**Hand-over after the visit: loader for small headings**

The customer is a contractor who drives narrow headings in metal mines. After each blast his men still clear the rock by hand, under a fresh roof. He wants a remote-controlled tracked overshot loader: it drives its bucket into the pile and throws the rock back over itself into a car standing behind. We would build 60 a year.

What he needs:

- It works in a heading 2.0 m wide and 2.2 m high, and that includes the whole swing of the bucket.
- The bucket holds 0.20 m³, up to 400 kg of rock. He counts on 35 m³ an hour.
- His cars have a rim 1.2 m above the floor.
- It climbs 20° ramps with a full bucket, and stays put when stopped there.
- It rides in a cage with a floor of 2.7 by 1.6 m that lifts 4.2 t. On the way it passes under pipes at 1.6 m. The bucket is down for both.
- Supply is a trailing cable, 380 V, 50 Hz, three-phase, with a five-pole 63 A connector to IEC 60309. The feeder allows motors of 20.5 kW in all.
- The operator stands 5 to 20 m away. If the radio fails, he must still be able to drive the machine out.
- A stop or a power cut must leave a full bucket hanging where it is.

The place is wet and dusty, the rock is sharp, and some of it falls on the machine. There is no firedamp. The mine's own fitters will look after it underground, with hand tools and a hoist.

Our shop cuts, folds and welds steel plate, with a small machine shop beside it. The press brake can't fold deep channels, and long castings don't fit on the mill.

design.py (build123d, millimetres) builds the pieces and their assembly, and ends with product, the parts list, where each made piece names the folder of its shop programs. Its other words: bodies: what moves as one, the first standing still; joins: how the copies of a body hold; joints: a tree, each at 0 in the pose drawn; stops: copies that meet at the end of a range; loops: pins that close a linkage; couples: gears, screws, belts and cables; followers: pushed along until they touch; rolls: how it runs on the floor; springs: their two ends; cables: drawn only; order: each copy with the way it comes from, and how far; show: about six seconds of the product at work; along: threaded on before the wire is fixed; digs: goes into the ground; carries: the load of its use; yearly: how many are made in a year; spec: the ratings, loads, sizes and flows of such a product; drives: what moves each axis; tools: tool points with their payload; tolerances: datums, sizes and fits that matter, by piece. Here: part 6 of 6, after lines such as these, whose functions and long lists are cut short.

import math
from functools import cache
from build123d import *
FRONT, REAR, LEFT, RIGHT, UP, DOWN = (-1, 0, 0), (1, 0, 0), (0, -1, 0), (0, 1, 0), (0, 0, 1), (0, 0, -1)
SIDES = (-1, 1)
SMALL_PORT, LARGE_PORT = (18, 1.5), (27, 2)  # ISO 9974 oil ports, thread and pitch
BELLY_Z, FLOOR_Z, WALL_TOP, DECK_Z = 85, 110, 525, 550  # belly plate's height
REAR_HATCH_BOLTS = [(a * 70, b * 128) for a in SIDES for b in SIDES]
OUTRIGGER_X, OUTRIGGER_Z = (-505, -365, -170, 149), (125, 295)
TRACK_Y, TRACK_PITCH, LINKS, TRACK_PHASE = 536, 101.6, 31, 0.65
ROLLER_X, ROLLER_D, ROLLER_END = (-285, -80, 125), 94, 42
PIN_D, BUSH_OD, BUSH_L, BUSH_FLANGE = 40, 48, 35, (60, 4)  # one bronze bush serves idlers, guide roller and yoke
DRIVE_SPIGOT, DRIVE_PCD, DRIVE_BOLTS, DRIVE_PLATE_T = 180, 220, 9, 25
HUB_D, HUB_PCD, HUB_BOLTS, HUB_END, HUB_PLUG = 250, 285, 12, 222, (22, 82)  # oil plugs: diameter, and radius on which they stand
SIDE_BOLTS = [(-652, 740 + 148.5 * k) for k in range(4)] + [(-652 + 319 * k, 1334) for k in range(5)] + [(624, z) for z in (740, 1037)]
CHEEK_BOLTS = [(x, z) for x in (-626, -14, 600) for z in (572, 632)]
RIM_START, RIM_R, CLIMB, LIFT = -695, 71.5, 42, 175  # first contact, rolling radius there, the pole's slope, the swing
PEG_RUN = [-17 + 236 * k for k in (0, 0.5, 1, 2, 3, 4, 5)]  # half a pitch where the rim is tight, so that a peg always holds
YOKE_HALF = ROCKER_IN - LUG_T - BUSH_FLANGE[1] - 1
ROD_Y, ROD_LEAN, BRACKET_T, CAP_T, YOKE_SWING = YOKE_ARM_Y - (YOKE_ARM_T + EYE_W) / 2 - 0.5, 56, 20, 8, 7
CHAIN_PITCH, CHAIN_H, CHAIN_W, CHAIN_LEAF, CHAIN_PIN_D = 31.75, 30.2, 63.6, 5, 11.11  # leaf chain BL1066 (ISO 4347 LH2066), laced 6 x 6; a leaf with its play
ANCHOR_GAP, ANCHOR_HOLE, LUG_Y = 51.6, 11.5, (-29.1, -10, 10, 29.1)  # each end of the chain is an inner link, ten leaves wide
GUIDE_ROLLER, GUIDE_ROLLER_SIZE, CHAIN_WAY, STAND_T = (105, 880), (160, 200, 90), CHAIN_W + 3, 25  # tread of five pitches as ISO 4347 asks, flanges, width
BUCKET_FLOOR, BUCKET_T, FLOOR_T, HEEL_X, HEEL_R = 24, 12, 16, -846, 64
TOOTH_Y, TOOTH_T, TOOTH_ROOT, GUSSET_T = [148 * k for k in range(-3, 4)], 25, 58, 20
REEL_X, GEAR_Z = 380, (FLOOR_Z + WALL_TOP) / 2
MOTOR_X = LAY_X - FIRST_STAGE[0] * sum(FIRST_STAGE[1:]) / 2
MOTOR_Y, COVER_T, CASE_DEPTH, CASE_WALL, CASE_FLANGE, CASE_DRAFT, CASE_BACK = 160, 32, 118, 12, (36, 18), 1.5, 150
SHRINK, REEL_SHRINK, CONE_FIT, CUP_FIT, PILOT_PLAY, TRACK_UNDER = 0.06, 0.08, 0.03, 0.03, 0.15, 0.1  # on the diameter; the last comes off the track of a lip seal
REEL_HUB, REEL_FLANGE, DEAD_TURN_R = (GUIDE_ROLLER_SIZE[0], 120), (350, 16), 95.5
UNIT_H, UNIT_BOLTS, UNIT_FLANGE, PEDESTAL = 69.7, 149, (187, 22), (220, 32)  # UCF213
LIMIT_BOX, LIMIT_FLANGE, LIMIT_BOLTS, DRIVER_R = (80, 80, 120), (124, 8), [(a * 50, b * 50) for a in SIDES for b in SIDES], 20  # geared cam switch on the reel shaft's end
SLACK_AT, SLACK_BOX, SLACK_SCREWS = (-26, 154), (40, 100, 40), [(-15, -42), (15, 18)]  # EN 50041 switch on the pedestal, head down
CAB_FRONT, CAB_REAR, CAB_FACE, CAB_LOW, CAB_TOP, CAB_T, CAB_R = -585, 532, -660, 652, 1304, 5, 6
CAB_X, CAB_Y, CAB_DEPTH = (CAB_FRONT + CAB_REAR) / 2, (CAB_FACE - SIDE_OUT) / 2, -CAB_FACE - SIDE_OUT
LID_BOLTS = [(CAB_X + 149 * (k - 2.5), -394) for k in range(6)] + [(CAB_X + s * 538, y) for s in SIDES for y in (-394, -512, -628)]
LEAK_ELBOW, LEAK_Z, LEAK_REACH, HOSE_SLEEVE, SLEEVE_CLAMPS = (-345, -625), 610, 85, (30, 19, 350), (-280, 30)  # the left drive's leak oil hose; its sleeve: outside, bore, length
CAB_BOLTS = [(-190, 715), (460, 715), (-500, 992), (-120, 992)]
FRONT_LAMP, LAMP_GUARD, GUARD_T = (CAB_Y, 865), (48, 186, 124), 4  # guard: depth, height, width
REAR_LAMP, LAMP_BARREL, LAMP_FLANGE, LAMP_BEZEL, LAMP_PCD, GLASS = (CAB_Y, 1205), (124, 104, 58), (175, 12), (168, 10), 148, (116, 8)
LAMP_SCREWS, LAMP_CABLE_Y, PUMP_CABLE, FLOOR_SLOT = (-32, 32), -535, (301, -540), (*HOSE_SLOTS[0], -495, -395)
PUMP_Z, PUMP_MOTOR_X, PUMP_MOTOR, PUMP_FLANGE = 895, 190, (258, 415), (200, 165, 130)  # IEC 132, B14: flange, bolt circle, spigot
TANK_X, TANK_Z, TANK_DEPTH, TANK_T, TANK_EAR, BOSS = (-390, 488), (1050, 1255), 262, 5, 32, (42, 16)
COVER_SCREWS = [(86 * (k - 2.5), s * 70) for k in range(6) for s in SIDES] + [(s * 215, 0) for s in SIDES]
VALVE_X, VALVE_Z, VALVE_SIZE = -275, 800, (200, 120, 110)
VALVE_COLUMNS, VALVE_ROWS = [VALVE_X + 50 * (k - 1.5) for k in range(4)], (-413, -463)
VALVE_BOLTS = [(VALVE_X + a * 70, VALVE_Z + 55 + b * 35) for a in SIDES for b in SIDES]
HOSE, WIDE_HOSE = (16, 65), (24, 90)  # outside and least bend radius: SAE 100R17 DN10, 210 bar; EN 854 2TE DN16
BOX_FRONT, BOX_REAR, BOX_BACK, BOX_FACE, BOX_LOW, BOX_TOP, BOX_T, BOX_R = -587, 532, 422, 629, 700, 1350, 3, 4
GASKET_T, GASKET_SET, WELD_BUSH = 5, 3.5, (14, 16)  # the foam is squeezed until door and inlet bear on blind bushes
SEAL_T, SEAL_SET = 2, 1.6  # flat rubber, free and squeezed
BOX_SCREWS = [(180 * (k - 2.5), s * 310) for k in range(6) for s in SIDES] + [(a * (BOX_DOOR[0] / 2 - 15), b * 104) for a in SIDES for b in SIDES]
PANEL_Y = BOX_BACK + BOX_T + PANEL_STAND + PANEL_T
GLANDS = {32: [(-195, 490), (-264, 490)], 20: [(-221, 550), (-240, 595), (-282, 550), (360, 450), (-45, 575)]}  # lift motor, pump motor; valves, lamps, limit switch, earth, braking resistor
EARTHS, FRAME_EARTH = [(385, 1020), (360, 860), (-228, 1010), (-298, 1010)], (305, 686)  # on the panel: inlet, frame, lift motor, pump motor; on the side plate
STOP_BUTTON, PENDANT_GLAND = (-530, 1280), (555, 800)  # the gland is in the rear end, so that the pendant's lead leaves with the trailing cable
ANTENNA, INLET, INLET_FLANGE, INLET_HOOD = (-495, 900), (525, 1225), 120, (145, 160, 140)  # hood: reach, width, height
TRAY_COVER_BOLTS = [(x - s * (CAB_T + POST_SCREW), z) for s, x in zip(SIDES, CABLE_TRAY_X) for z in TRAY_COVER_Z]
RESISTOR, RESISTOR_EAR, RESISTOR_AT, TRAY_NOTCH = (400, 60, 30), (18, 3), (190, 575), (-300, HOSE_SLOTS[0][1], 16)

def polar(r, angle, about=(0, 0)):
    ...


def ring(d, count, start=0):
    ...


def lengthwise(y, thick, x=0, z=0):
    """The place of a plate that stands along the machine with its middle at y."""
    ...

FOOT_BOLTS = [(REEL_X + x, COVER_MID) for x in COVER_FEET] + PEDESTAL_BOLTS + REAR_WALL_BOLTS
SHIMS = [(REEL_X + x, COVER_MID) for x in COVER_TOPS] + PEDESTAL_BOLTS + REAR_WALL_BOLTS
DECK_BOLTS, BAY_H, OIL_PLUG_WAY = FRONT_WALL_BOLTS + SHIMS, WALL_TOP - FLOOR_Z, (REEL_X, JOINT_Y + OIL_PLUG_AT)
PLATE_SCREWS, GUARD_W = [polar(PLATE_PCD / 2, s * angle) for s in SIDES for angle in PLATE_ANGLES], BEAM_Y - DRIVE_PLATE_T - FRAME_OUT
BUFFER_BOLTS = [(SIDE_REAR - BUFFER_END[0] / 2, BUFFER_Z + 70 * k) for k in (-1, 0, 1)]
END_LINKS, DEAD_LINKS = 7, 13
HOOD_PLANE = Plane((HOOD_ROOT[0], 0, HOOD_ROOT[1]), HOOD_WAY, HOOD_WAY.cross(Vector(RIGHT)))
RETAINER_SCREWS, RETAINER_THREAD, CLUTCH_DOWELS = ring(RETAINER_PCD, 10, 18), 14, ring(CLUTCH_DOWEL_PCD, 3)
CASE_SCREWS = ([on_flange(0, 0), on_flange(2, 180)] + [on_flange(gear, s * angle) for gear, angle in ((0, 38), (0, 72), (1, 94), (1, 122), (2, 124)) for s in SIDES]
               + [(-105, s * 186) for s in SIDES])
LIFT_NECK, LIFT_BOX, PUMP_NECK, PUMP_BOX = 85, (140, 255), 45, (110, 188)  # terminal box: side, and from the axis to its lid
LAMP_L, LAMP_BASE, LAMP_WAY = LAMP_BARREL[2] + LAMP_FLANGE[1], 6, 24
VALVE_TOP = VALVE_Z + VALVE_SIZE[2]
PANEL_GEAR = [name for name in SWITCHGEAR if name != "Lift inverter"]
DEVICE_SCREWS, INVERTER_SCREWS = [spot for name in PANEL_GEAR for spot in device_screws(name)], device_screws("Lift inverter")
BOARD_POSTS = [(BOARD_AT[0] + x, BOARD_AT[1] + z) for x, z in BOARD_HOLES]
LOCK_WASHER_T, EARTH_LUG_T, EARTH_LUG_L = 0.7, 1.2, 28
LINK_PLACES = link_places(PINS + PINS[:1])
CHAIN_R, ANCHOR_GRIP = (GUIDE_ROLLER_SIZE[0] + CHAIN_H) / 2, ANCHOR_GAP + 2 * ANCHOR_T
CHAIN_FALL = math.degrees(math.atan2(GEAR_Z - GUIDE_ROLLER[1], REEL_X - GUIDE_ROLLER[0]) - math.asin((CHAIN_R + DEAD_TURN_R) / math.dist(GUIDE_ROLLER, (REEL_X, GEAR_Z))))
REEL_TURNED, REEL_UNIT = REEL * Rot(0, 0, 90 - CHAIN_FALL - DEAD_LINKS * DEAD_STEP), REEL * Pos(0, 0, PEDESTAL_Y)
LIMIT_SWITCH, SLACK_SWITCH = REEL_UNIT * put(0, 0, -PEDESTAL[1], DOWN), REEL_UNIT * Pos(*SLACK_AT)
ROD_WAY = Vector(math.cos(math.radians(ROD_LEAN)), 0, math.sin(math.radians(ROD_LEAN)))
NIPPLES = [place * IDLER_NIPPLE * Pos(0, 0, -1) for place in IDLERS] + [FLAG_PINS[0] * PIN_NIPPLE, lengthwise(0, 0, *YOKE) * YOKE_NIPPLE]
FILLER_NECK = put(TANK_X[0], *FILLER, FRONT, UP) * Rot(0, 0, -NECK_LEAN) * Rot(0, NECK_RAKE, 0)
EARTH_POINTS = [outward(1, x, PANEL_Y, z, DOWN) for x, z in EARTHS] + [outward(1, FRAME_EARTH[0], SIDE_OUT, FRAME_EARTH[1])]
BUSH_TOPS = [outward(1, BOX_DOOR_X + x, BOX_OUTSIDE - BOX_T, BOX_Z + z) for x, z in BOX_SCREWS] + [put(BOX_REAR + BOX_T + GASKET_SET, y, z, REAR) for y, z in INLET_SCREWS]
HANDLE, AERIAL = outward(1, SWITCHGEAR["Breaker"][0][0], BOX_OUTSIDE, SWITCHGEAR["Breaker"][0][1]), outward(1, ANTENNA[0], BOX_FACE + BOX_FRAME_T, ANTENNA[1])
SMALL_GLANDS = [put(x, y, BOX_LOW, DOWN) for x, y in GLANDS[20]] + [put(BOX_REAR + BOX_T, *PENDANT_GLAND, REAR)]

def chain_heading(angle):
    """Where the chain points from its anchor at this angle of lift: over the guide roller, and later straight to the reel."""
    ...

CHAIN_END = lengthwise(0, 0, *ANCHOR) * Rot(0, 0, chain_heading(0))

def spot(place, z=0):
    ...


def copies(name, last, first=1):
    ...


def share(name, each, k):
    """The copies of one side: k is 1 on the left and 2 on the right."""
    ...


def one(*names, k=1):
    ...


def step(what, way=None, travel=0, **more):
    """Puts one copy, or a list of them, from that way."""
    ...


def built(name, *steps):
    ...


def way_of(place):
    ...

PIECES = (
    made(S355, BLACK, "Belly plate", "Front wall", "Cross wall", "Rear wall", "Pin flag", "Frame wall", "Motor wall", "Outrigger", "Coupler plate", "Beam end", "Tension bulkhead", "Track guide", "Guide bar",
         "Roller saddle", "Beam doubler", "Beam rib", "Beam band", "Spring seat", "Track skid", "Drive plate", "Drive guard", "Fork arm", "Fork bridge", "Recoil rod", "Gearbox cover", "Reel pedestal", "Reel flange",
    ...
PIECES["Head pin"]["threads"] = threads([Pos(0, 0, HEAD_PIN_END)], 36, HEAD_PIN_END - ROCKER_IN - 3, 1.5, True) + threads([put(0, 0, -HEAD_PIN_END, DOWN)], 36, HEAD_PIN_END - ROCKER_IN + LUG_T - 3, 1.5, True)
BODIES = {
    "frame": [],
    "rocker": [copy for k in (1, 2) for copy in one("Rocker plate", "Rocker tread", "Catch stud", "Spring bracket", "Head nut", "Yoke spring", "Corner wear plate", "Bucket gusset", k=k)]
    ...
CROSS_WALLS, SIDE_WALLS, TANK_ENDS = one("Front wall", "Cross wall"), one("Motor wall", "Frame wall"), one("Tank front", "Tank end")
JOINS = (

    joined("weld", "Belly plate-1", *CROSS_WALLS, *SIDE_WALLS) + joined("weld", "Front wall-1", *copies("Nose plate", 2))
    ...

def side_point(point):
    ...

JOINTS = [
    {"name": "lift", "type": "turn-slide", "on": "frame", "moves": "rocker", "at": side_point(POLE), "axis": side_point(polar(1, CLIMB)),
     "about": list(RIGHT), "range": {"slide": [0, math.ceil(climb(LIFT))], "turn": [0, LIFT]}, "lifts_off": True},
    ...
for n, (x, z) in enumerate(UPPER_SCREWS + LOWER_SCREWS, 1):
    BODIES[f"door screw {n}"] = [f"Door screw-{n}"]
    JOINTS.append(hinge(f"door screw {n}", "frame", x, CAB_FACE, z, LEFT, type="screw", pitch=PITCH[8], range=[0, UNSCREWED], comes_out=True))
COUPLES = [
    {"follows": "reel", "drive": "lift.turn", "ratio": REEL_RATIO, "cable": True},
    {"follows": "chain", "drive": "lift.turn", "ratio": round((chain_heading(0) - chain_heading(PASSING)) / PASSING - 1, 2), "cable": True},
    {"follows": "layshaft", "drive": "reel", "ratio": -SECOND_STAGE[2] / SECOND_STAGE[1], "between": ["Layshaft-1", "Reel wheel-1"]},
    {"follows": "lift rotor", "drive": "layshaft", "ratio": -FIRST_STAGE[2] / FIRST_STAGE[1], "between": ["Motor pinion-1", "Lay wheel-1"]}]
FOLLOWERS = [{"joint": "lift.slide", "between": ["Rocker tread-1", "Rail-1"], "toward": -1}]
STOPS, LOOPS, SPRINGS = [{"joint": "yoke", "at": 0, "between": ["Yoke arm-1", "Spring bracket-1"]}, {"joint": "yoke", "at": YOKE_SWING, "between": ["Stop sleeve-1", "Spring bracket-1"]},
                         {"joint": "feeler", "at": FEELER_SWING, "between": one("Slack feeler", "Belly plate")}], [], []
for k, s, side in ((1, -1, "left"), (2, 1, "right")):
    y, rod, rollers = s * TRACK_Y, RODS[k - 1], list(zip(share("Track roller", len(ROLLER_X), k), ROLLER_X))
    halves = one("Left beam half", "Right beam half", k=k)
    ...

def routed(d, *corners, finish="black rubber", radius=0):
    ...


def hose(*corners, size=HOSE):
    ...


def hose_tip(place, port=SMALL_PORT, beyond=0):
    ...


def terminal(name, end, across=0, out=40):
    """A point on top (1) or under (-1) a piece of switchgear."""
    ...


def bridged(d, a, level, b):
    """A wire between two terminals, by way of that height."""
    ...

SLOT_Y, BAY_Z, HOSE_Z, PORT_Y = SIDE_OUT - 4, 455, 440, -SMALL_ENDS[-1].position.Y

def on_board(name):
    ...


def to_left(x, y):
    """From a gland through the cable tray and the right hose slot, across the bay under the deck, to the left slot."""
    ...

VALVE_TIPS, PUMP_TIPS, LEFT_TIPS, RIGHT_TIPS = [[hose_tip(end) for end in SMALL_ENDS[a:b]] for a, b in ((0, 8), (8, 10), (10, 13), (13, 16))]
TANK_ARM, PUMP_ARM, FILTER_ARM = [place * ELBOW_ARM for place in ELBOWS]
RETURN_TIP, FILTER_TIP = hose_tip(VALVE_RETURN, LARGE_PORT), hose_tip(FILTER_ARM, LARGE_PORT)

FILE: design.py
def to_left_drive(n, y, z):
    """From the tray through the rear hose slot, and down to a port."""
    x, port = 214 + 22 * n, LEFT_TIPS[n]
    return (x, y, z), (x, -SLOT_Y, z), (x, -SLOT_Y, 490), (x, PORT_Y, 435), (x, *port[1:]), port


HOSES = [hose(*[hose_tip(arm, LARGE_PORT, beyond) for arm, beyond in ((TANK_ARM, 0), (TANK_ARM, 42), (PUMP_ARM, 42), (PUMP_ARM, 0))], size=WIDE_HOSE),
         hose(RETURN_TIP, (*FILTER_TIP[:2], RETURN_TIP[2]), FILTER_TIP, size=WIDE_HOSE),
         *[hose(a, (*a[:2], 672), (*b[:2], 672), b) for a, b in zip(VALVE_TIPS[5:7], PUMP_TIPS)],
         hose(VALVE_TIPS[7], (*LEAK_ELBOW, VALVE_TIPS[7][2]), (*LEAK_ELBOW, CAB_LOW + 40)),
         hose((LEAK_ELBOW[0] + LEAK_REACH, LEAK_ELBOW[1], LEAK_Z), *to_left_drive(2, LEAK_ELBOW[1], LEAK_Z))]
for n, (x, y, z) in enumerate(VALVE_TIPS[:3]):
    across, run, port = -355 + 30 * n, 309 + 18 * n, RIGHT_TIPS[2 - n]
    HOSES.append(hose((x, y, z), (x, y, CAB_LOW), (across, -SLOT_Y, 560), (across, -SLOT_Y, HOSE_Z), (across, 400, HOSE_Z), (across + HOSE_Z - run, 400, run), (198, 400, run), (288, *port[1:]), port))
for n, (x, y, z) in enumerate(VALVE_TIPS[3:5]):
    lane = -565 - 25 * n
    HOSES.append(hose((x, y, z), (x, y, LEAK_Z), (x + y - lane, lane, LEAK_Z), *to_left_drive(n, lane, LEAK_Z)))

(LIFT_GLAND, PUMP_GLAND), (VALVE_GLAND, LAMP_GLAND, LIMIT_GLAND, EARTH_GLAND, RESISTOR_GLAND) = GLANDS[32], GLANDS[20]
INVERTER_FOOT, RESISTOR_Z = terminal("Lift inverter", -1)[2], DECK_Z + CAB_T + RESISTOR[2] / 2
SLACK_LEAD, SLACK_LOOP = spot(SLACK_SWITCH * Pos(-SLACK_BOX[0] / 2, -30, SLACK_BOX[2] / 2)), REEL_X - PEDESTAL[0] / 2 - 20
LIMIT_Y, BETWEEN_ROWS, BLOCK_BACK = LIMIT_SWITCH.position.Y - LIMIT_BOX[2] / 2, sum(VALVE_ROWS) / 2, BOX_FACE - 49
LIFT_BOX_Y, PUMP_BOX_Z, TANK_TOP_RUN = MOTOR_Y - LIFT_NECK - 0.6 * LIFT_BOX[0], PUMP_Z - PUMP_BOX[1], TANK_Z[1] + 20
INLET_BACK, EARTH_Y, EARTH_WIRE = BOX_REAR + BOX_T + GASKET_SET - 30, PANEL_Y + 4.2, "green plastic"
LUG_ENDS = [spot(place * Pos(EARTH_LUG_L, 0, 4.2)) for place in EARTH_POINTS]
CONTROL_OUT, RADIO_IN = terminal("Control breaker", 1, 15), terminal("Radio receiver", -1)
STOP_X, COIL_IN, PENDANT_IN = STOP_BUTTON[0] - 8, terminal("Main contactor", 1, 25, 56), on_board("pendant")


# Supply rails and what hangs on them
#   380 V, 3 phases, 50 Hz, 63 A: trailing cable > Power inlet > Breaker, with its handle on the door > Main contactor, 5 x 10 mm2
#     Lift motor, 13 kW, 27 A, 64 A at the torque limit of 212 N m: Lift inverter, screened cable 4 x 6 + 2 x 1.5 mm2 of 18 mm; no encoder
#     Braking resistor, 200 W in the mean: the inverter's chopper, cable 3 x 2.5 + 2 x 0.5 mm2
#     Pump motor, 7.5 kW, 15 A: Pump breaker, which trips at once from 230 A > Pump starter, 18 A, cable 4 x 2.5 mm2 of 15 mm
#     earth: inlet, frame and both motors, each on a screw of its own
#   380 V, 4 A: Breaker > Control breaker > Phase relay, Power supply and Brake contactor
#     the Lift motor's spring brake, 60 W: Brake contactor > the rectifier in the terminal box; the inverter opens it under torque and closes it at rest, so it only holds
#   24 V, 10 A: Power supply > Relay board, fused 10 A
#     Stop button > the receiver's stop relay or the pendant's stop, as relay K9 says > the Pump starter's overload relay > the resistor's thermal switch
#       > Phase relay, open if phases are swapped or missing > the receiver's start relay or the pendant's start, which the Main contactor seals in > its coil, 0.5 A
#     the Main contactor's second contact works relays K8 and K5: coil of the Pump starter, 0.3 A; Work lamp and Tail lamp module, 1.9 A, cable 2 x 1 mm2
#     its third feeds the inverter's safe torque off and the Brake contactor's coil, 0.2 A: a stop cuts both motors, and all three brakes close
#     K9, with linked contacts, feeds the Radio receiver's outputs or, while the pendant's key holds it in, the pendant's six buttons; either works K1 to K4, K6 and K7; lead 12 x 0.5 mm2 of 10 mm
#     K1 to K4: 4 valve coils of 1.25 A, two at a time, for the travel drives, whose brakes the oil releases; cable 5 x 1 mm2
#       at rest each valve opens its pump and both hoses to the tank, so that brake and counterbalance valve close and the motor can draw oil
#     K6 > the Limit switch's top cam, at 152 degrees' worth of chain > the inverter's lift input; no cam lies in the stop chain, so the bucket can always be lowered; cable 8 x 0.5 mm2
#     K7 > the Limit switch's lower cam > Slack switch > the inverter's lowering input
#     the landing cam, open under 12 degrees, and the slow-down cam, open from 132 > two inputs that choose the speed:
#       lifting, on a ramp of 0.4 s: half speed in the pile, full speed, then in 0.1 s to 15 %, while the rocker flies on into the buffers
#       lowering: in 2 s to half speed, which the rocker follows on a taut chain, and 15 % for landing
# Earth and brake cores are drawn only as far as their cable's gland, and so is the pendant's lead, which goes on with the trailing cable
CABLES = HOSES + [
    routed(18, (*LIFT_GLAND, INVERTER_FOOT), *to_left(*LIFT_GLAND)[:3], (LIFT_GLAND[0], 110, BAY_Z), (MOTOR_X - 160, LIFT_BOX_Y, BAY_Z), (MOTOR_X - 160, LIFT_BOX_Y, GEAR_Z + LIFT_BOX[0] / 2)),
    routed(11, (*RESISTOR_GLAND, INVERTER_FOOT), (*RESISTOR_GLAND, RESISTOR_Z), (RESISTOR_AT[0] - RESISTOR[0] / 2 + RESISTOR_EAR[0], RESISTOR_AT[1], RESISTOR_Z)),
    routed(15, terminal("Pump starter", -1, 0, PUMP_GLAND[1] - PANEL_Y), *to_left(*PUMP_GLAND), (PUMP_GLAND[0], PUMP_CABLE[1], 557), (*PUMP_CABLE, 557), (*PUMP_CABLE, PUMP_BOX_Z)),
    routed(9, on_board("valves"), (*on_board("valves")[:2], 780), (*VALVE_GLAND, 780), *to_left(*VALVE_GLAND), (VALVE_GLAND[0], BETWEEN_ROWS, 630), (VALVE_GLAND[0], BETWEEN_ROWS, 705),
           (-400, BETWEEN_ROWS, 705), (-400, -415, 770), (-400, -415, VALVE_TOP + 80), (VALVE_X - 45, -415, VALVE_TOP + 80)),
    routed(8, on_board("lamps"), (*on_board("lamps")[:2], 755), (*LAMP_GLAND, 755), *to_left(*LAMP_GLAND), (LAMP_GLAND[0], BETWEEN_ROWS, 600), (LAMP_GLAND[0], BETWEEN_ROWS, 685),
           (-410, BETWEEN_ROWS, 685), (-530, LAMP_CABLE_Y - 6, 685), (-530, LAMP_CABLE_Y - 6, FRONT_LAMP[1]), (CAB_FRONT, LAMP_CABLE_Y - 6, FRONT_LAMP[1])),
    routed(7, (CAB_FRONT, LAMP_CABLE_Y + 6, FRONT_LAMP[1]), (-556, LAMP_CABLE_Y + 6, FRONT_LAMP[1]), (-556, CAB_Y, TANK_TOP_RUN), (504, CAB_Y, TANK_TOP_RUN), (504, *REAR_LAMP),
           (CAB_REAR + LAMP_BASE, *REAR_LAMP)),
    routed(16, (INLET_BACK, *INLET), (450, *INLET), (390, terminal("Breaker", 1)[1], 1270), (*terminal("Breaker", 1)[:2], 1270), terminal("Breaker", 1)),
    routed(7, (INLET_BACK, INLET[0], INLET[1] - 24), (440, INLET[0], INLET[1] - 24), (440, INLET[0], 940), (EARTHS[0][0], EARTH_Y, 940), LUG_ENDS[0], finish=EARTH_WIRE),
    routed(7, LUG_ENDS[1], (*EARTH_GLAND, 630), (EARTH_GLAND[0], LUG_ENDS[4][1], 630), (EARTH_GLAND[0], *LUG_ENDS[4][1:]), LUG_ENDS[4], finish=EARTH_WIRE),
    *[routed(5, end, (*end[:2], 800), (x, y - 12, 760), (x, y - 12, BOX_LOW + BOX_T + 4), finish=EARTH_WIRE) for end, (x, y) in zip(LUG_ENDS[2:4], GLANDS[32])],
    routed(9, terminal("Lift inverter", -1, -75, 24), (*terminal("Lift inverter", -1, -75, 24)[:2], 815), (terminal("Lift inverter", -1, -75)[0], LIMIT_GLAND[1], 815), (*LIMIT_GLAND, 815),
           *to_left(*LIMIT_GLAND)[:2], (LIMIT_GLAND[0], SLOT_Y, 495), (LIMIT_GLAND[0], LIMIT_Y, 495), (REEL_X, LIMIT_Y, 495), (REEL_X, LIMIT_Y, GEAR_Z + LIMIT_BOX[1] / 2)),
    bridged(14, terminal("Breaker", -1, -15), 1010, terminal("Main contactor", -1, 15)),
    bridged(6, terminal("Breaker", -1, 20, 20), 1035, terminal("Control breaker", -1, 0, 20)),
    bridged(5, terminal("Control breaker", 1, -12), 1215, terminal("Phase relay", 1)),
    routed(6, CONTROL_OUT, *[(CONTROL_OUT[0], CONTROL_OUT[1] + out, z) for out, z in ((0, 1215), (60, 1215), (60, 980), (0, 980))], terminal("Brake contactor", 1)),
    bridged(6, terminal("Brake contactor", 1, 12), 975, terminal("Power supply", 1)),
    bridged(5, terminal("Brake contactor", -1, 0, 56), 735, (LIFT_GLAND[0], LIFT_GLAND[1] + 12, BOX_LOW + BOX_T + 4)),
    bridged(13, terminal("Main contactor", 1, -20), 1288, terminal("Lift inverter", 1, 60)),
    bridged(10, terminal("Main contactor", 1, 0, 20), 1275, terminal("Pump breaker", 1, 0, 20)),
    routed(10, terminal("Pump breaker", -1), terminal("Pump starter", 1)),
    bridged(6, terminal("Power supply", -1), 770, on_board("supply")),
    bridged(8, terminal("Radio receiver", 1, -45), 1000, on_board("radio")),
    routed(4, spot(AERIAL, SEAL_SET - 18), (ANTENNA[0], 525, ANTENNA[1]), (ANTENNA[0], 525, 750), (RADIO_IN[0], 525, 750), (*RADIO_IN[:2], 750), RADIO_IN),
    routed(7, SLACK_LEAD, (SLACK_LOOP, *SLACK_LEAD[1:]), (SLACK_LOOP, LIMIT_Y, SLACK_LEAD[2]), (REEL_X, LIMIT_Y, SLACK_LEAD[2]), (REEL_X, LIMIT_Y, GEAR_Z - LIMIT_BOX[1] / 2)),
    bridged(6, on_board("starters"), 1005, terminal("Lift inverter", -1, -35, 60)),
    bridged(5, (on_board("starters")[0] - 7, *on_board("starters")[1:]), 985, terminal("Pump starter", 1, 14, 20)),
    bridged(5, terminal("Lift inverter", 1, 100, 70), 1265, terminal("Main contactor", 1, -25, 70)),
    bridged(4, terminal("Lift inverter", -1, 110, 70), 990, terminal("Brake contactor", 1, -12, 70)),
    bridged(4, terminal("Phase relay", -1, 0, 70), 1045, terminal("Main contactor", -1, 28, 70)),
    bridged(5, terminal("Main contactor", -1, -20, 20), 1030, terminal("Radio receiver", 1, 20, 20)),
    bridged(5, terminal("Main contactor", -1, -28, 60), 1020, on_board("contactor")),
    routed(10, PENDANT_IN, (*PENDANT_IN[:2], PENDANT_GLAND[1]), (PENDANT_IN[0], *PENDANT_GLAND), (BOX_REAR - 4, *PENDANT_GLAND)),
    routed(4, (STOP_X, BLOCK_BACK, STOP_BUTTON[1]), (STOP_X, COIL_IN[1], STOP_BUTTON[1]), (STOP_X, COIL_IN[1], 1305), (*COIL_IN[:2], 1305), COIL_IN),
    {"d": CHAIN_H - 10, "finish": "blackened steel", "through": [
        ["rocker", spot(CHAIN_END * Pos(CHAIN_PITCH, 0)), side_point(polar(1, chain_heading(0)))],
        ["chain", spot(CHAIN_END * Pos(END_LINKS * CHAIN_PITCH + CHAIN_H / 2, 0)), side_point(polar(1, chain_heading(0)))],
        ["frame", [GUIDE_ROLLER[0], 0, GUIDE_ROLLER[1] + CHAIN_R], list(REAR)],
        ["frame", side_point(polar(CHAIN_R, CHAIN_FALL + 90, GUIDE_ROLLER)), side_point(polar(1, CHAIN_FALL))],
        ["reel", side_point(polar(DEAD_TURN_R, CHAIN_FALL - 90, (REEL_X, GEAR_Z))), side_point(polar(1, CHAIN_FALL))]]}]


def undercarriage_steps(k, out, back):
    """One track beam, welded to the frame."""
    return [step([f"Nose cheek-{k}", *share("Outrigger", len(OUTRIGGER_X), k)], out, 100), step(f"Drive guard-{k}", out, 100),
            built(f"beam {k}", step(f"Left beam half-{k}"), step(f"Right beam half-{k}", RIGHT, 30),
                  step(one("Beam end", "Tension bulkhead", k=k) + share("Guide bar", 2, k), DOWN, 300), step(share("Track guide", 2, k) + share("Roller saddle", 2 * len(ROLLER_X), k), DOWN, 200),
                  step(one("Beam doubler", "Beam band", k=k), out, 50), step(share("Beam rib", 2, k), out, 50), step(f"Track skid-{k}", UP, 50)),
            step(f"@beam {k}", out, 250)]


def running_gear_steps(k, out, back):
    rollers, first = len(ROLLER_X), 2 * len(ROLLER_X) * (k - 1)
    screws = copies("Roller screw", first + 2 * rollers, first + 1)
    return [built(f"idler {k}", step(f"Idler-{k}"), step(f"Idler bush-{2 * k - 1}", back, 60), step(f"Idler bush-{2 * k}", out, 60), step(f"Grease nipple-{k}", way_of(NIPPLES[k - 1]), 120),
                  step(f"Idler axle-{k}", out, 200), *[step(f"{name}-{n}", way, 60) for name in ("Seal collar", "Idler seal") for n, way in ((2 * k - 1, back), (2 * k, out))]),
            built(f"fork {k}", step(f"Fork bridge-{k}"), step(share("Fork arm", 2, k), FRONT, 60),
                  built(f"cage {k}", step(f"Spring seat-{k}"), step(f"Recoil rod-{k}", FRONT, 60), step(f"Recoil spring-{k}", FRONT, 350)), step(f"@cage {k}", REAR, 80),
                  step(f"Recoil nut-{k}", FRONT, 300), step(f"@idler {k}", FRONT, 250), step(share("Axle pin", 2, k), UP, 200)),
            step(one("Adjuster cylinder", "Adjuster ram", k=k), FRONT, 900), step(share("Adjuster bolt", 2, k), path=[[60, 0, 0], [0, 0, -200]]), step(f"Grease valve-{k}", out, 150),
            step(f"@fork {k}", FRONT, 900), step(f"Beam hatch-{k}", out, 50), step(share("Hatch screw", 2, k), out, 50),
            *[step([axle, roller], DOWN, 200) for axle, roller in zip(share("Roller axle", rollers, k), share("Track roller", rollers, k))],
            step(screws[k - 1::2], out, 60), step(screws[2 - k::2], path=[[0, 35 * back[1], 0], [0, 0, -150]]),
            built(f"drive {k}", step(one("Travel motor", "Travel hub", k=k)), step(f"Drive plate-{k}", back, 120), step(share("Drive bolt", DRIVE_BOLTS, k), back, 120),
                  step(copies("Pressure hose end", 10 + 3 * k, 8 + 3 * k), FRONT, 150)),
            step(f"@drive {k}", out, 350), step(share("Plate screw", len(PLATE_SCREWS), k), out, 350),
            step(f"Sprocket-{k}", out, 200), step(share("Sprocket screw", HUB_BOLTS, k), out, 200)]


def track_steps(k):
    """The shoes are welded to the chain on the bench, and the track is then closed round its wheels."""
    return [step(f"Track chain-{k}", in_place="wound"),
            *[step(copy, way_of(lengthwise(0, 0) * link * Rot(90, 0, 0)), 60) for copy, link in zip(share("Track shoe", LINKS, k), LINK_PLACES)]]


def buffer_steps(k):
    return [built(f"absorber {k}", step(one("Shock absorber", "Absorber rod", k=k)), step(f"Absorber nut-{2 * k - 1}", REAR, 60)), step(f"@absorber {k}", FRONT, 350),
            step(f"Absorber nut-{2 * k}", REAR, 60), built(f"buffer head {k}", step(f"Buffer head-{k}"), step(f"Buffer sleeve-{k}", REAR, 40)),
            step(f"@buffer head {k}", FRONT, 200), step(f"Buffer screw-{k}", FRONT, 50)]

GEARBOX_STEPS = [
    step("Gearbox cover-1"), step(["Lay bearing cup-1", "Reel bearing cup-1", *copies("Case dowel", 2)], RIGHT, 60),
    # Each cone is pressed on at the bench, by its inner ring; the two shafts go into the cover in mesh, and the seal comes last
    built("shafts", step("Reel shaft-1"), step("Wheel key-1", REAR, 40), step("Reel wheel-1", RIGHT, 120), step("Bearing spacer-1", RIGHT, 50), step("Reel bearing cone-2", RIGHT, 50),
          step("Reel bearing cone-1", LEFT, 350), step("Driver pin-1", LEFT, 40),
          built("layshaft", step("Layshaft-1"), step("Lay key-1", REAR, 40), step("Clutch hub-1", LEFT, 100), step(copies("Clutch dowel", len(CLUTCH_DOWELS)), LEFT, 100),
                *[step(copy, LEFT, 100) for copy in ("Clutch lining-2", *one("Lay wheel", "Clutch lining", "Clutch plate", "Clutch spring", "Clutch retainer"))],
                step(copies("Retainer screw", len(RETAINER_SCREWS)), LEFT, 100), step("Lay bearing cone-1", LEFT, 50), step("Lay shim-1", RIGHT, 50),
                step("Lay bearing cone-2", RIGHT, 50)), step("@layshaft", FRONT, 200)),
    step("@shafts", RIGHT, 500),
    built("case", step("Gearbox case-1"), step(["Lay bearing cup-2", "Reel bearing cup-2"], LEFT, 160), step("Breather plug-1", UP, 40), step("Oil plug-1", DOWN, 40)),
    step("@case", RIGHT, 200), step(copies("Case screw", len(CASE_SCREWS)), LEFT, 60), step("Shaft seal-1", LEFT, 350),
    built("lift motor", step(one("Lift motor", "Lift motor rotor")), step("Motor pinion-1", RIGHT, 130), step("Pinion washer-1", RIGHT, 30), step("Pinion bolt with thread lock-1", RIGHT, 60)),
    step("@lift motor", LEFT, 450), *[step(f"Motor bolt-{n}", path=[[0, -50, 0], [x, 0, -y]]) for n, (x, y) in enumerate(ring(200, 4, 45), 1)],
    step("Reel key-1", REAR, 60),
    built("reel", step("Reel hub-1"), *[step(lug, way_of(REEL_TURNED * Rot(0, 90, 0)), 150) for lug in copies("Reel lug", len(LUG_Y))], step("Reel flange-1", LEFT, 60), step("Reel flange-2", RIGHT, 60),
          step("Chain dead turn-1", in_place="wound"), step("Chain pin-2", RIGHT, 110), step("Chain nut-2", LEFT, 40)), step("@reel", LEFT, 500),
    built("pedestal", step("Reel pedestal-1"), step(one("Bearing unit housing", "Bearing unit ring"), RIGHT, 60), step(copies("Unit bolt", 4), RIGHT, 80),
          step(one("Slack switch", "Slack feeler"), RIGHT, 80), step(copies("Slack switch screw", 2), RIGHT, 80)), step("@pedestal", LEFT, 350),
    step(one("Limit switch", "Limit switch shaft"), LEFT, 300), step(copies("Limit bolt", 4), LEFT, 300)]

DECK_STEPS = [
    # The lift unit is lowered into the open frame on three shackles, and is bolted down where its shaft turns freely; the shims are then measured against a straight edge
    built("gearbox", *GEARBOX_STEPS), step("@gearbox", UP, 500),
    built("cowl guard", step("Cowl flange-1"), step("Cowl guard-1", LEFT, 30), step("Cowl end-1", LEFT, 30)), step("@cowl guard", UP, 300), step(copies("Cowl bolt", 2), LEFT, 300),
    *track_steps(1), *track_steps(2),
    built("rear wall", step("Rear wall-1"), step(["Cable eye-1", *copies("Coupler plate", 2)], REAR, 100)), step("@rear wall", REAR, 100),
    step("Rear hatch-1", REAR, 150), step(copies("Rear hatch bolt", len(REAR_HATCH_BOLTS)), REAR, 150),
    step(copies("Foot bolt", len(FOOT_BOLTS)), DOWN, 70), step(copies("Deck shim", len(SHIMS)), UP, 30),
    built("deck", step("Deck-1"), step(copies("Catch horn", 2) + copies("Roller stand", 2), UP, 100), step(copies("Rail", 2), UP, 400), step(copies("Rail peg", 2 * len(PEG_RUN)), UP, 400),
          step(copies("Guide plate", 2), UP, 500), step(copies("Rub strip", 2), UP, 800)),
    step("@deck", UP, 200), step(copies("Deck bolt", len(DECK_BOLTS)), UP, 900),
    built("guide roller", step("Guide roller-1"), step("Roller bush-1", LEFT, 60), step("Roller bush-2", RIGHT, 60)), step("@guide roller", UP, 600),
    built("roller pin", step("Roller pin-1"), step(["Pin flag-1", "Grease nipple-3"], LEFT, 30)), built("coupler pin", step("Coupler pin-1"), step("Pin flag-2", UP, 30)),
    step("@roller pin", path=[[0, -170, 0], [0, 0, 600]]), step("Flag bolt-1", path=[[0, -50, 0], [0, 0, 600]]),
    step("@coupler pin", path=[[0, 0, 170], [200, 0, 0]]), step("Flag bolt-2", path=[[0, 0, 50], [200, 0, 0]]),
    built("buffer", step("Buffer shelf-1"), step(["Buffer bar-1", *copies("Buffer end", 2)], UP, 50), step("Buffer shelf-2", UP, 50),
          step(copies("Buffer guide", 2), FRONT, 200), step(copies("Buffer spring", 2), FRONT, 300), *buffer_steps(1), *buffer_steps(2)),
    step("@buffer", REAR, 250),
    built("cable tray", step("Deck cheek-2"), step("Cable tray-1", RIGHT, 30), step(copies("Cover block", len(TRAY_COVER_BOLTS)), RIGHT, 30)),
    *[s for k, out, cheek, plate in ((1, LEFT, "Deck cheek-1", "Left side plate-1"), (2, RIGHT, "@cable tray", "Right side plate-1"))
      for s in (step(plate, out, 50), step(cheek, out, 50),
                *[step(share(f"Side {part}", len(SIDE_BOLTS + CHEEK_BOLTS), k) + share(f"Buffer {part}", len(BUFFER_BOLTS), k), out, 320) for part in ("washer", "bolt")])],
    *[step(f"Earth {part}-{len(EARTH_POINTS)}", RIGHT, 300) for part in ("lock washer", "lug", "screw")], step("Braking resistor-1", UP, 200), step(copies("Resistor screw", 2), UP, 200)]

FROM_INSIDE = [[0, 60, 0], [0, 0, 700]]
CABINET_STEPS = [
    built("cabinet", step("Cabinet shell-1"), step("Cabinet back-1", RIGHT, 50), step("Cabinet rim-1", UP, 50), step("Door frame-1", LEFT, 50), step("Fixed panel-1", LEFT, 50),
          step(copies("Tray block", 4, 3), DOWN, 50), step(one("Grommet", "Slot edging", "Leak elbow"), DOWN, 60), step("Elbow nut-1", UP, 700),
          step("Hose sleeve-1", REAR, 50), step(copies("Hose clamp", 2), REAR, 360), step("Lamp grommet-1", REAR, 30), step("Lamp grommet-2", FRONT, 30),
          built("tray", step("Hose tray-1"), step(copies("Tray block", 2), UP, 150)), step("@tray", DOWN, 150),
          step(copies("Tray bolt", 4), DOWN, 160), step(copies("Tray nut", 4), path=[[0, 0, 50], [-60, 0, 0], [0, 0, 700]]), step(copies("Tray post", 2), LEFT, 40), step(copies("Post bolt", 4), LEFT, 40),
          step("Work lamp-1", FRONT, 50), step(copies("Work lamp screw", 2), path=[[80, 0, 0], [0, 0, 600]]),
          built("guard", step("Lamp guard-1"), step("Guard cheek-1", LEFT, 30), step("Guard cheek-2", RIGHT, 30)), step("@guard", FRONT, 80), step(copies("Guard bolt", 4), FRONT, 80),
          step(copies("Guard nut", 4), REAR, 30),
          step("Lamp cup-1", REAR, 50), step("Tail lamp module-1", REAR, 100), step(copies("Tail lamp screw", 2), path=[[-80, 0, 0], [0, 0, 300]]),
          step("Lamp seal-1", REAR, 30), step("Lamp glass-1", REAR, 30), step("Lamp bezel-1", REAR, 30), step(copies("Bezel screw", 6), REAR, 40)),
    step("@cabinet", LEFT, 400), step(copies("Cabinet bolt", len(CAB_BOLTS)), path=[[0, -100, 0], [0, 0, 700]]),
    built("pump set", step(one("Pump motor", "Pump motor rotor")), step("Pump bracket-1", FRONT, 120), step("Coupling-1", FRONT, 160),
          step(one("Motor hub screw", "Pump hub screw"), UP, 30), step("Bell housing-1", FRONT, 160), step(copies("Bell screw", 4), FRONT, 160)),
    step("@pump set", path=[[-120, 0, 0], [0, -400, 0]]), step(copies("Bracket bolt", 4), LEFT, 400),
    built("pump", step(one("Gear pump", "Pump shaft")), step("Hose elbow-2", UP, 40), step(copies("Pressure hose end", 10, 9), DOWN, 40)),
    step("@pump", path=[[-60, 0, 0], [0, -400, 0]]), step(copies("Pump screw", 2), path=[[-220, 0, 0], [0, 0, 600]]),
    built("valves", step("Valve bank-1"), step(copies("Pressure hose end", 7), DOWN, 40), step("Pressure hose end-8", LEFT, 40), step("Return hose end-1", FRONT, 40)),
    step("@valves", path=[[0, -50, 0], [0, 0, 700]]), step(copies("Valve bolt", len(VALVE_BOLTS)), path=FROM_INSIDE),
    built("tank", step("Tank shell-1"), step(copies("Tank bush", len(COVER_SCREWS)), LEFT, 30),
          built("suction pipe", step("Suction pipe-1"), step("Tank boss-6", REAR, 30)), step("@suction pipe", UP, 250), step("Tank baffle-1", UP, 250),
          step("Tank front-1", FRONT, 30), step("Return pipe-1", UP, 250), step("Tank end-1", REAR, 30), step("Tank back-1", RIGHT, 30), step("Tank top-1", UP, 60), step("Tank boss-1", UP, 60),
          step(copies("Tank boss", 3, 2), DOWN, 60), step(copies("Tank boss", 5, 4), FRONT, 60), *[step(copy, way_of(FILLER_NECK), 60) for copy in one("Filler neck", "Filler boss")],
          step("Suction strainer-1", path=[[25, 0, 0], [0, 0, 35], [0, -200, 0]]), step("Tank gasket-1", LEFT, 30), step("Tank cover-1", LEFT, 30), step(copies("Tank cover bolt", len(COVER_SCREWS)), LEFT, 30),
          step("Drain plug-1", DOWN, 40), step(one("Double nipple", "Sight glass"), FRONT, 150), step("Return filter-1", FRONT, 150)),
    step("@tank", path=[[0, 0, -9], [0, -400, 0]]), step(copies("Tank bolt", 3), path=[[0, -70, 0], [0, 0, 300]]), step(copies("Tank bolt", 6, 4), LEFT, 400),
    step("Breather cap-1", UP, 120), *[step(copy, path=[[0, 0, -20], [0, -15, 0], [220, 0, 0], [0, -400, 0]]) for copy in ("Suction valve-1", "Hose elbow-1")],
    step("Hose elbow-3", path=[[-17, 0, 0], [0, -110, 0], [0, 0, -110], [60, 0, 0], [0, -300, 0]]),
    step("Filler cap-1", path=[list(18 * Vector(way_of(FILLER_NECK))), [-20, 0, 0], [0, -45, -10], [0, -200, 0]]),
    # The doors are hung and their hinges welded before the cabinet is painted; they come last here
    step("Upper door-1", LEFT, 50), built("lower door", step("Lower door-1"), step("Rating plate-1", LEFT, 30), step(copies("Rivet", 4), LEFT, 30)), step("@lower door", LEFT, 50),
    *[step(one("Hinge pin", "Hinge socket", k=k), LEFT, 40) for k in (1, 2, 3, 4)], step(copies("Door screw", 4), LEFT, 40),
    built("lid", step("Cabinet lid-1"), step("Handrail-1", UP, 30)), step("@lid", LEFT, 320), *[step(copies(f"Lid {part}", len(LID_BOLTS)), UP, 150) for part in ("washer", "bolt")]]

BOX_STEPS = [
    step(copies("Rubber mount", 4), RIGHT, 60), *[step(copies(name, 4), path=[[0, -60, 0], [-100, 0, 0], [0, 0, 700]]) for name in ("Mount washer", "Mount bolt")],
    built("panel", step("Mounting panel-1"), step(one(*PANEL_GEAR) + copies("Board standoff", len(BOARD_POSTS)), RIGHT, 140),
          *[step(copies(f"Earth {part}", len(EARTHS)), RIGHT, 140) for part in ("lock washer", "lug", "screw")],
          step(copies("Device screw", len(DEVICE_SCREWS)), RIGHT, 140), step("Relay board-1", RIGHT, 140), step(copies("Board screw", len(BOARD_POSTS)), RIGHT, 140)),
    built("switch box", step("Switch box-1"), step("Box end-1", FRONT, 30), step("Control end-1", REAR, 30), step("Box frame-1", RIGHT, 30),
          step(copies("Weld bush", len(BOX_SCREWS)), RIGHT, 30), step(copies("Weld bush", len(BUSH_TOPS), len(BOX_SCREWS) + 1), REAR, 30), step("Inlet hood-1", REAR, 30),
          step(copies("Large gland", 2) + copies("Small gland", len(GLANDS[20])), DOWN, 40), step(copies("Large gland nut", 2) + copies("Small gland nut", len(GLANDS[20])), path=[[0, 0, 60], [0, 300, 0]]),
          step(f"Small gland-{len(SMALL_GLANDS)}", REAR, 40), step(f"Small gland nut-{len(SMALL_GLANDS)}", path=[[-60, 0, 0], [0, 300, 0]]),
          step(copies("Panel standoff", 4), RIGHT, 300), step("@panel", RIGHT, 300), step(copies("Panel screw", 4), RIGHT, 300),
          step("Heat sink-1", LEFT, 40), step("Lift inverter-1", RIGHT, 300), step(copies("Inverter screw", len(INVERTER_SCREWS)), RIGHT, 300),
          step("Inlet gasket-1", REAR, 200), step("Power inlet-1", REAR, 200), step(copies("Inlet screw", 4), REAR, 200),
          step("Antenna seal-1", RIGHT, 30), step("Antenna-1", RIGHT, 40), step("Antenna nut-1", path=[[0, -20, 0], [150, 0, 0], [0, 300, 0]]),
          step("Button seal-1", RIGHT, 30), step("Stop button-1", RIGHT, 60), step("Stop contacts-1", path=[[0, -15, 0], [175, 0, 0], [0, 300, 0]])),
    step("@switch box", RIGHT, 400), step(copies("Box bolt", 4), path=[[0, 25, 0], [0, 0, 0.1], [0, 300, 0]]),
    built("box door", step("Box door-1"), step("Button seal-2", RIGHT, 30), step("Breaker handle-1", RIGHT, 40), step("Handle coupling-1", LEFT, 40)),
    step("Box gasket-1", RIGHT, 30), step("@box door", RIGHT, 100), step(copies("Box screw", len(BOX_SCREWS)), RIGHT, 30),
    step("Tray cover-1", RIGHT, 100), step(copies("Tray cover bolt", len(TRAY_COVER_BOLTS)), RIGHT, 100)]

HOOD_UP = way_of(HOOD_PLANE.location)
ROCKER_STEPS = [
    step("Bucket floor-1"), step("Bucket lip-1", FRONT, 60), step(copies("Bucket tooth", len(TOOTH_Y)), UP, 100), step(one("Left bucket cheek", "Right bucket cheek"), UP, 400),
    step(one("Left bucket wing", "Right bucket wing"), UP, 500), step("Corner wear plate-1", LEFT, 100), step("Corner wear plate-2", RIGHT, 100),
    step("Bucket hood-1", HOOD_UP, 100), step(["Hood strip-1", *copies("Bucket gusset", 2)], HOOD_UP, 100),
    *[built(f"rocker side {k}", step(f"Rocker plate-{k}"), step([lug, *one("Rocker tread", "Spring bracket", k=k)], back, 60), step(f"Catch stud-{k}", back, 60))
      for k, lug, back in ((1, "Left head lug-1", RIGHT), (2, "Right head lug-1", LEFT))],
    step("@rocker side 1", LEFT, 300), step("@rocker side 2", RIGHT, 300), step("Cross tube-1", FRONT, 800),
    built("yoke", step("Yoke tube-1"), *[step(f"{part}-{k}", out, 320) for part in ("Middle lug", "Anchor lug", "Yoke arm", "Yoke bush") for k, out in ((1, LEFT), (2, RIGHT))],
          step("Grease nipple-4", DOWN, 30), step(copies("Eye bolt", 2), ROD_WAY, 100), step("Eye pin-1", RIGHT, 70), step("Eye pin-2", LEFT, 70),
          *[step(f"Eye {part}-{k}", out, 40) for k, out in ((1, LEFT), (2, RIGHT)) for part in ("washer", "nut")],
          step("Chain end-1", REAR, 100), step("Chain pin-1", LEFT, 110), step("Chain nut-1", RIGHT, 40)),
    step("@yoke", path=[list(-220 * ROD_WAY), [-700, 0, 0]]), step("Head pin-1", LEFT, 700), step("Head nut-1", LEFT, 50), step("Head nut-2", RIGHT, 50),
    step(copies("Yoke spring", 2), ROD_WAY, 400),
    *[s for k in (1, 2) for s in (built(f"cap {k}", step(f"Spring cap-{k}"), step(f"Stop sleeve-{k}", -ROD_WAY, 30)), step(f"@cap {k}", ROD_WAY, 300))], step(copies("Spring nut", 2), ROD_WAY, 300)]

ORDER = [
    step("Belly plate-1"), step(CROSS_WALLS, UP, 100), step(SIDE_WALLS, UP, 500), step(copies("Nose plate", 2), FRONT, 100),
    *undercarriage_steps(1, LEFT, RIGHT), *undercarriage_steps(2, RIGHT, LEFT), *running_gear_steps(1, LEFT, RIGHT), *running_gear_steps(2, RIGHT, LEFT),
    *DECK_STEPS, *CABINET_STEPS, *BOX_STEPS, built("rocker", *ROCKER_STEPS), step("@rocker", UP, 1500),
    built("lock bar", step("Lock bar-1"), step("Pin flag-3", RIGHT, 30)), step("@lock bar", RIGHT, 1100), step("Lock bolt-1", RIGHT, 350)]


THROW = [(60, 0.8), (120, 0.6), (LIFT, 0.5), (120, 1.1), (0, 2.3)]  # angle of lift, seconds

product = {
    "name": "Remote-controlled crawler overshot mucking loader",
    "yearly": 60,
    "pieces": PIECES, "bodies": BODIES, "joins": JOINS, "joints": JOINTS, "stops": STOPS, "loops": LOOPS, "couples": COUPLES, "followers": FOLLOWERS, "springs": SPRINGS,
    "cables": CABLES, "order": ORDER,
    "rolls": {"along": list(FRONT), "wheels": [["left track", "Sprocket-1"], ["right track", "Sprocket-2"]]},
    "drives": [{"joint": "lift.turn", "by": ["Lift motor-1", "Lift motor rotor-1"], "rated": 5400, "peak": 13500, "speed": 131, "brake": True},
               # Rated torque and speed are those of the small displacement; the peak comes at the large one, at half the speed
               *[{"joint": f"{side} track", "by": one("Travel motor", "Travel hub", k=k), "rated": 1900, "peak": 5000, "speed": 72, "brake": True} for k, side in ((1, "left"), (2, "right"))]],
    "tools": [{"on": "Bucket floor-1", "at": [-1150, 0, BUCKET_FLOOR], "payload_kg": 400}],
    "digs": ["Bucket lip-1", *copies("Bucket tooth", len(TOOTH_Y))],
    "carries": [{"on": ["Bucket floor-1"], "newtons": 4000}],
    "spec": {"size": [2287, 1372, 1415], "grams": 3700000, "volts": 380, "watts": 20500, "use": "vehicle"},
    "tolerances": {name: {"features": [{"at": [BUSH_OD / 2 + more, 0, z], "size": size} for z in seats]}
                   for name, more, seats, size in (*[(f"{place} bush", SHRINK / 2, [-BUSH_L / 2], "js6") for place in ("Idler", "Roller", "Yoke")],
                                                   ("Idler", 0, [0], "JS7"), ("Guide roller", 0, [0], "JS7"), ("Yoke tube", 0, [s * (YOKE_HALF - BUSH_L / 2) for s in SIDES], "JS7"))},
    "show": [{"move": {"roll": 500, "pump rotor": 1440}, "seconds": 1.3}, {"move": {"yoke": YOKE_SWING - 2}, "seconds": 0.2},
             *[{"move": {"lift.turn": angle, "yoke": 0}, "seconds": seconds, "steady": True} for angle, seconds in THROW],
             {"move": {"roll": 0, "pump rotor": 2880}, "seconds": 1.2}]}
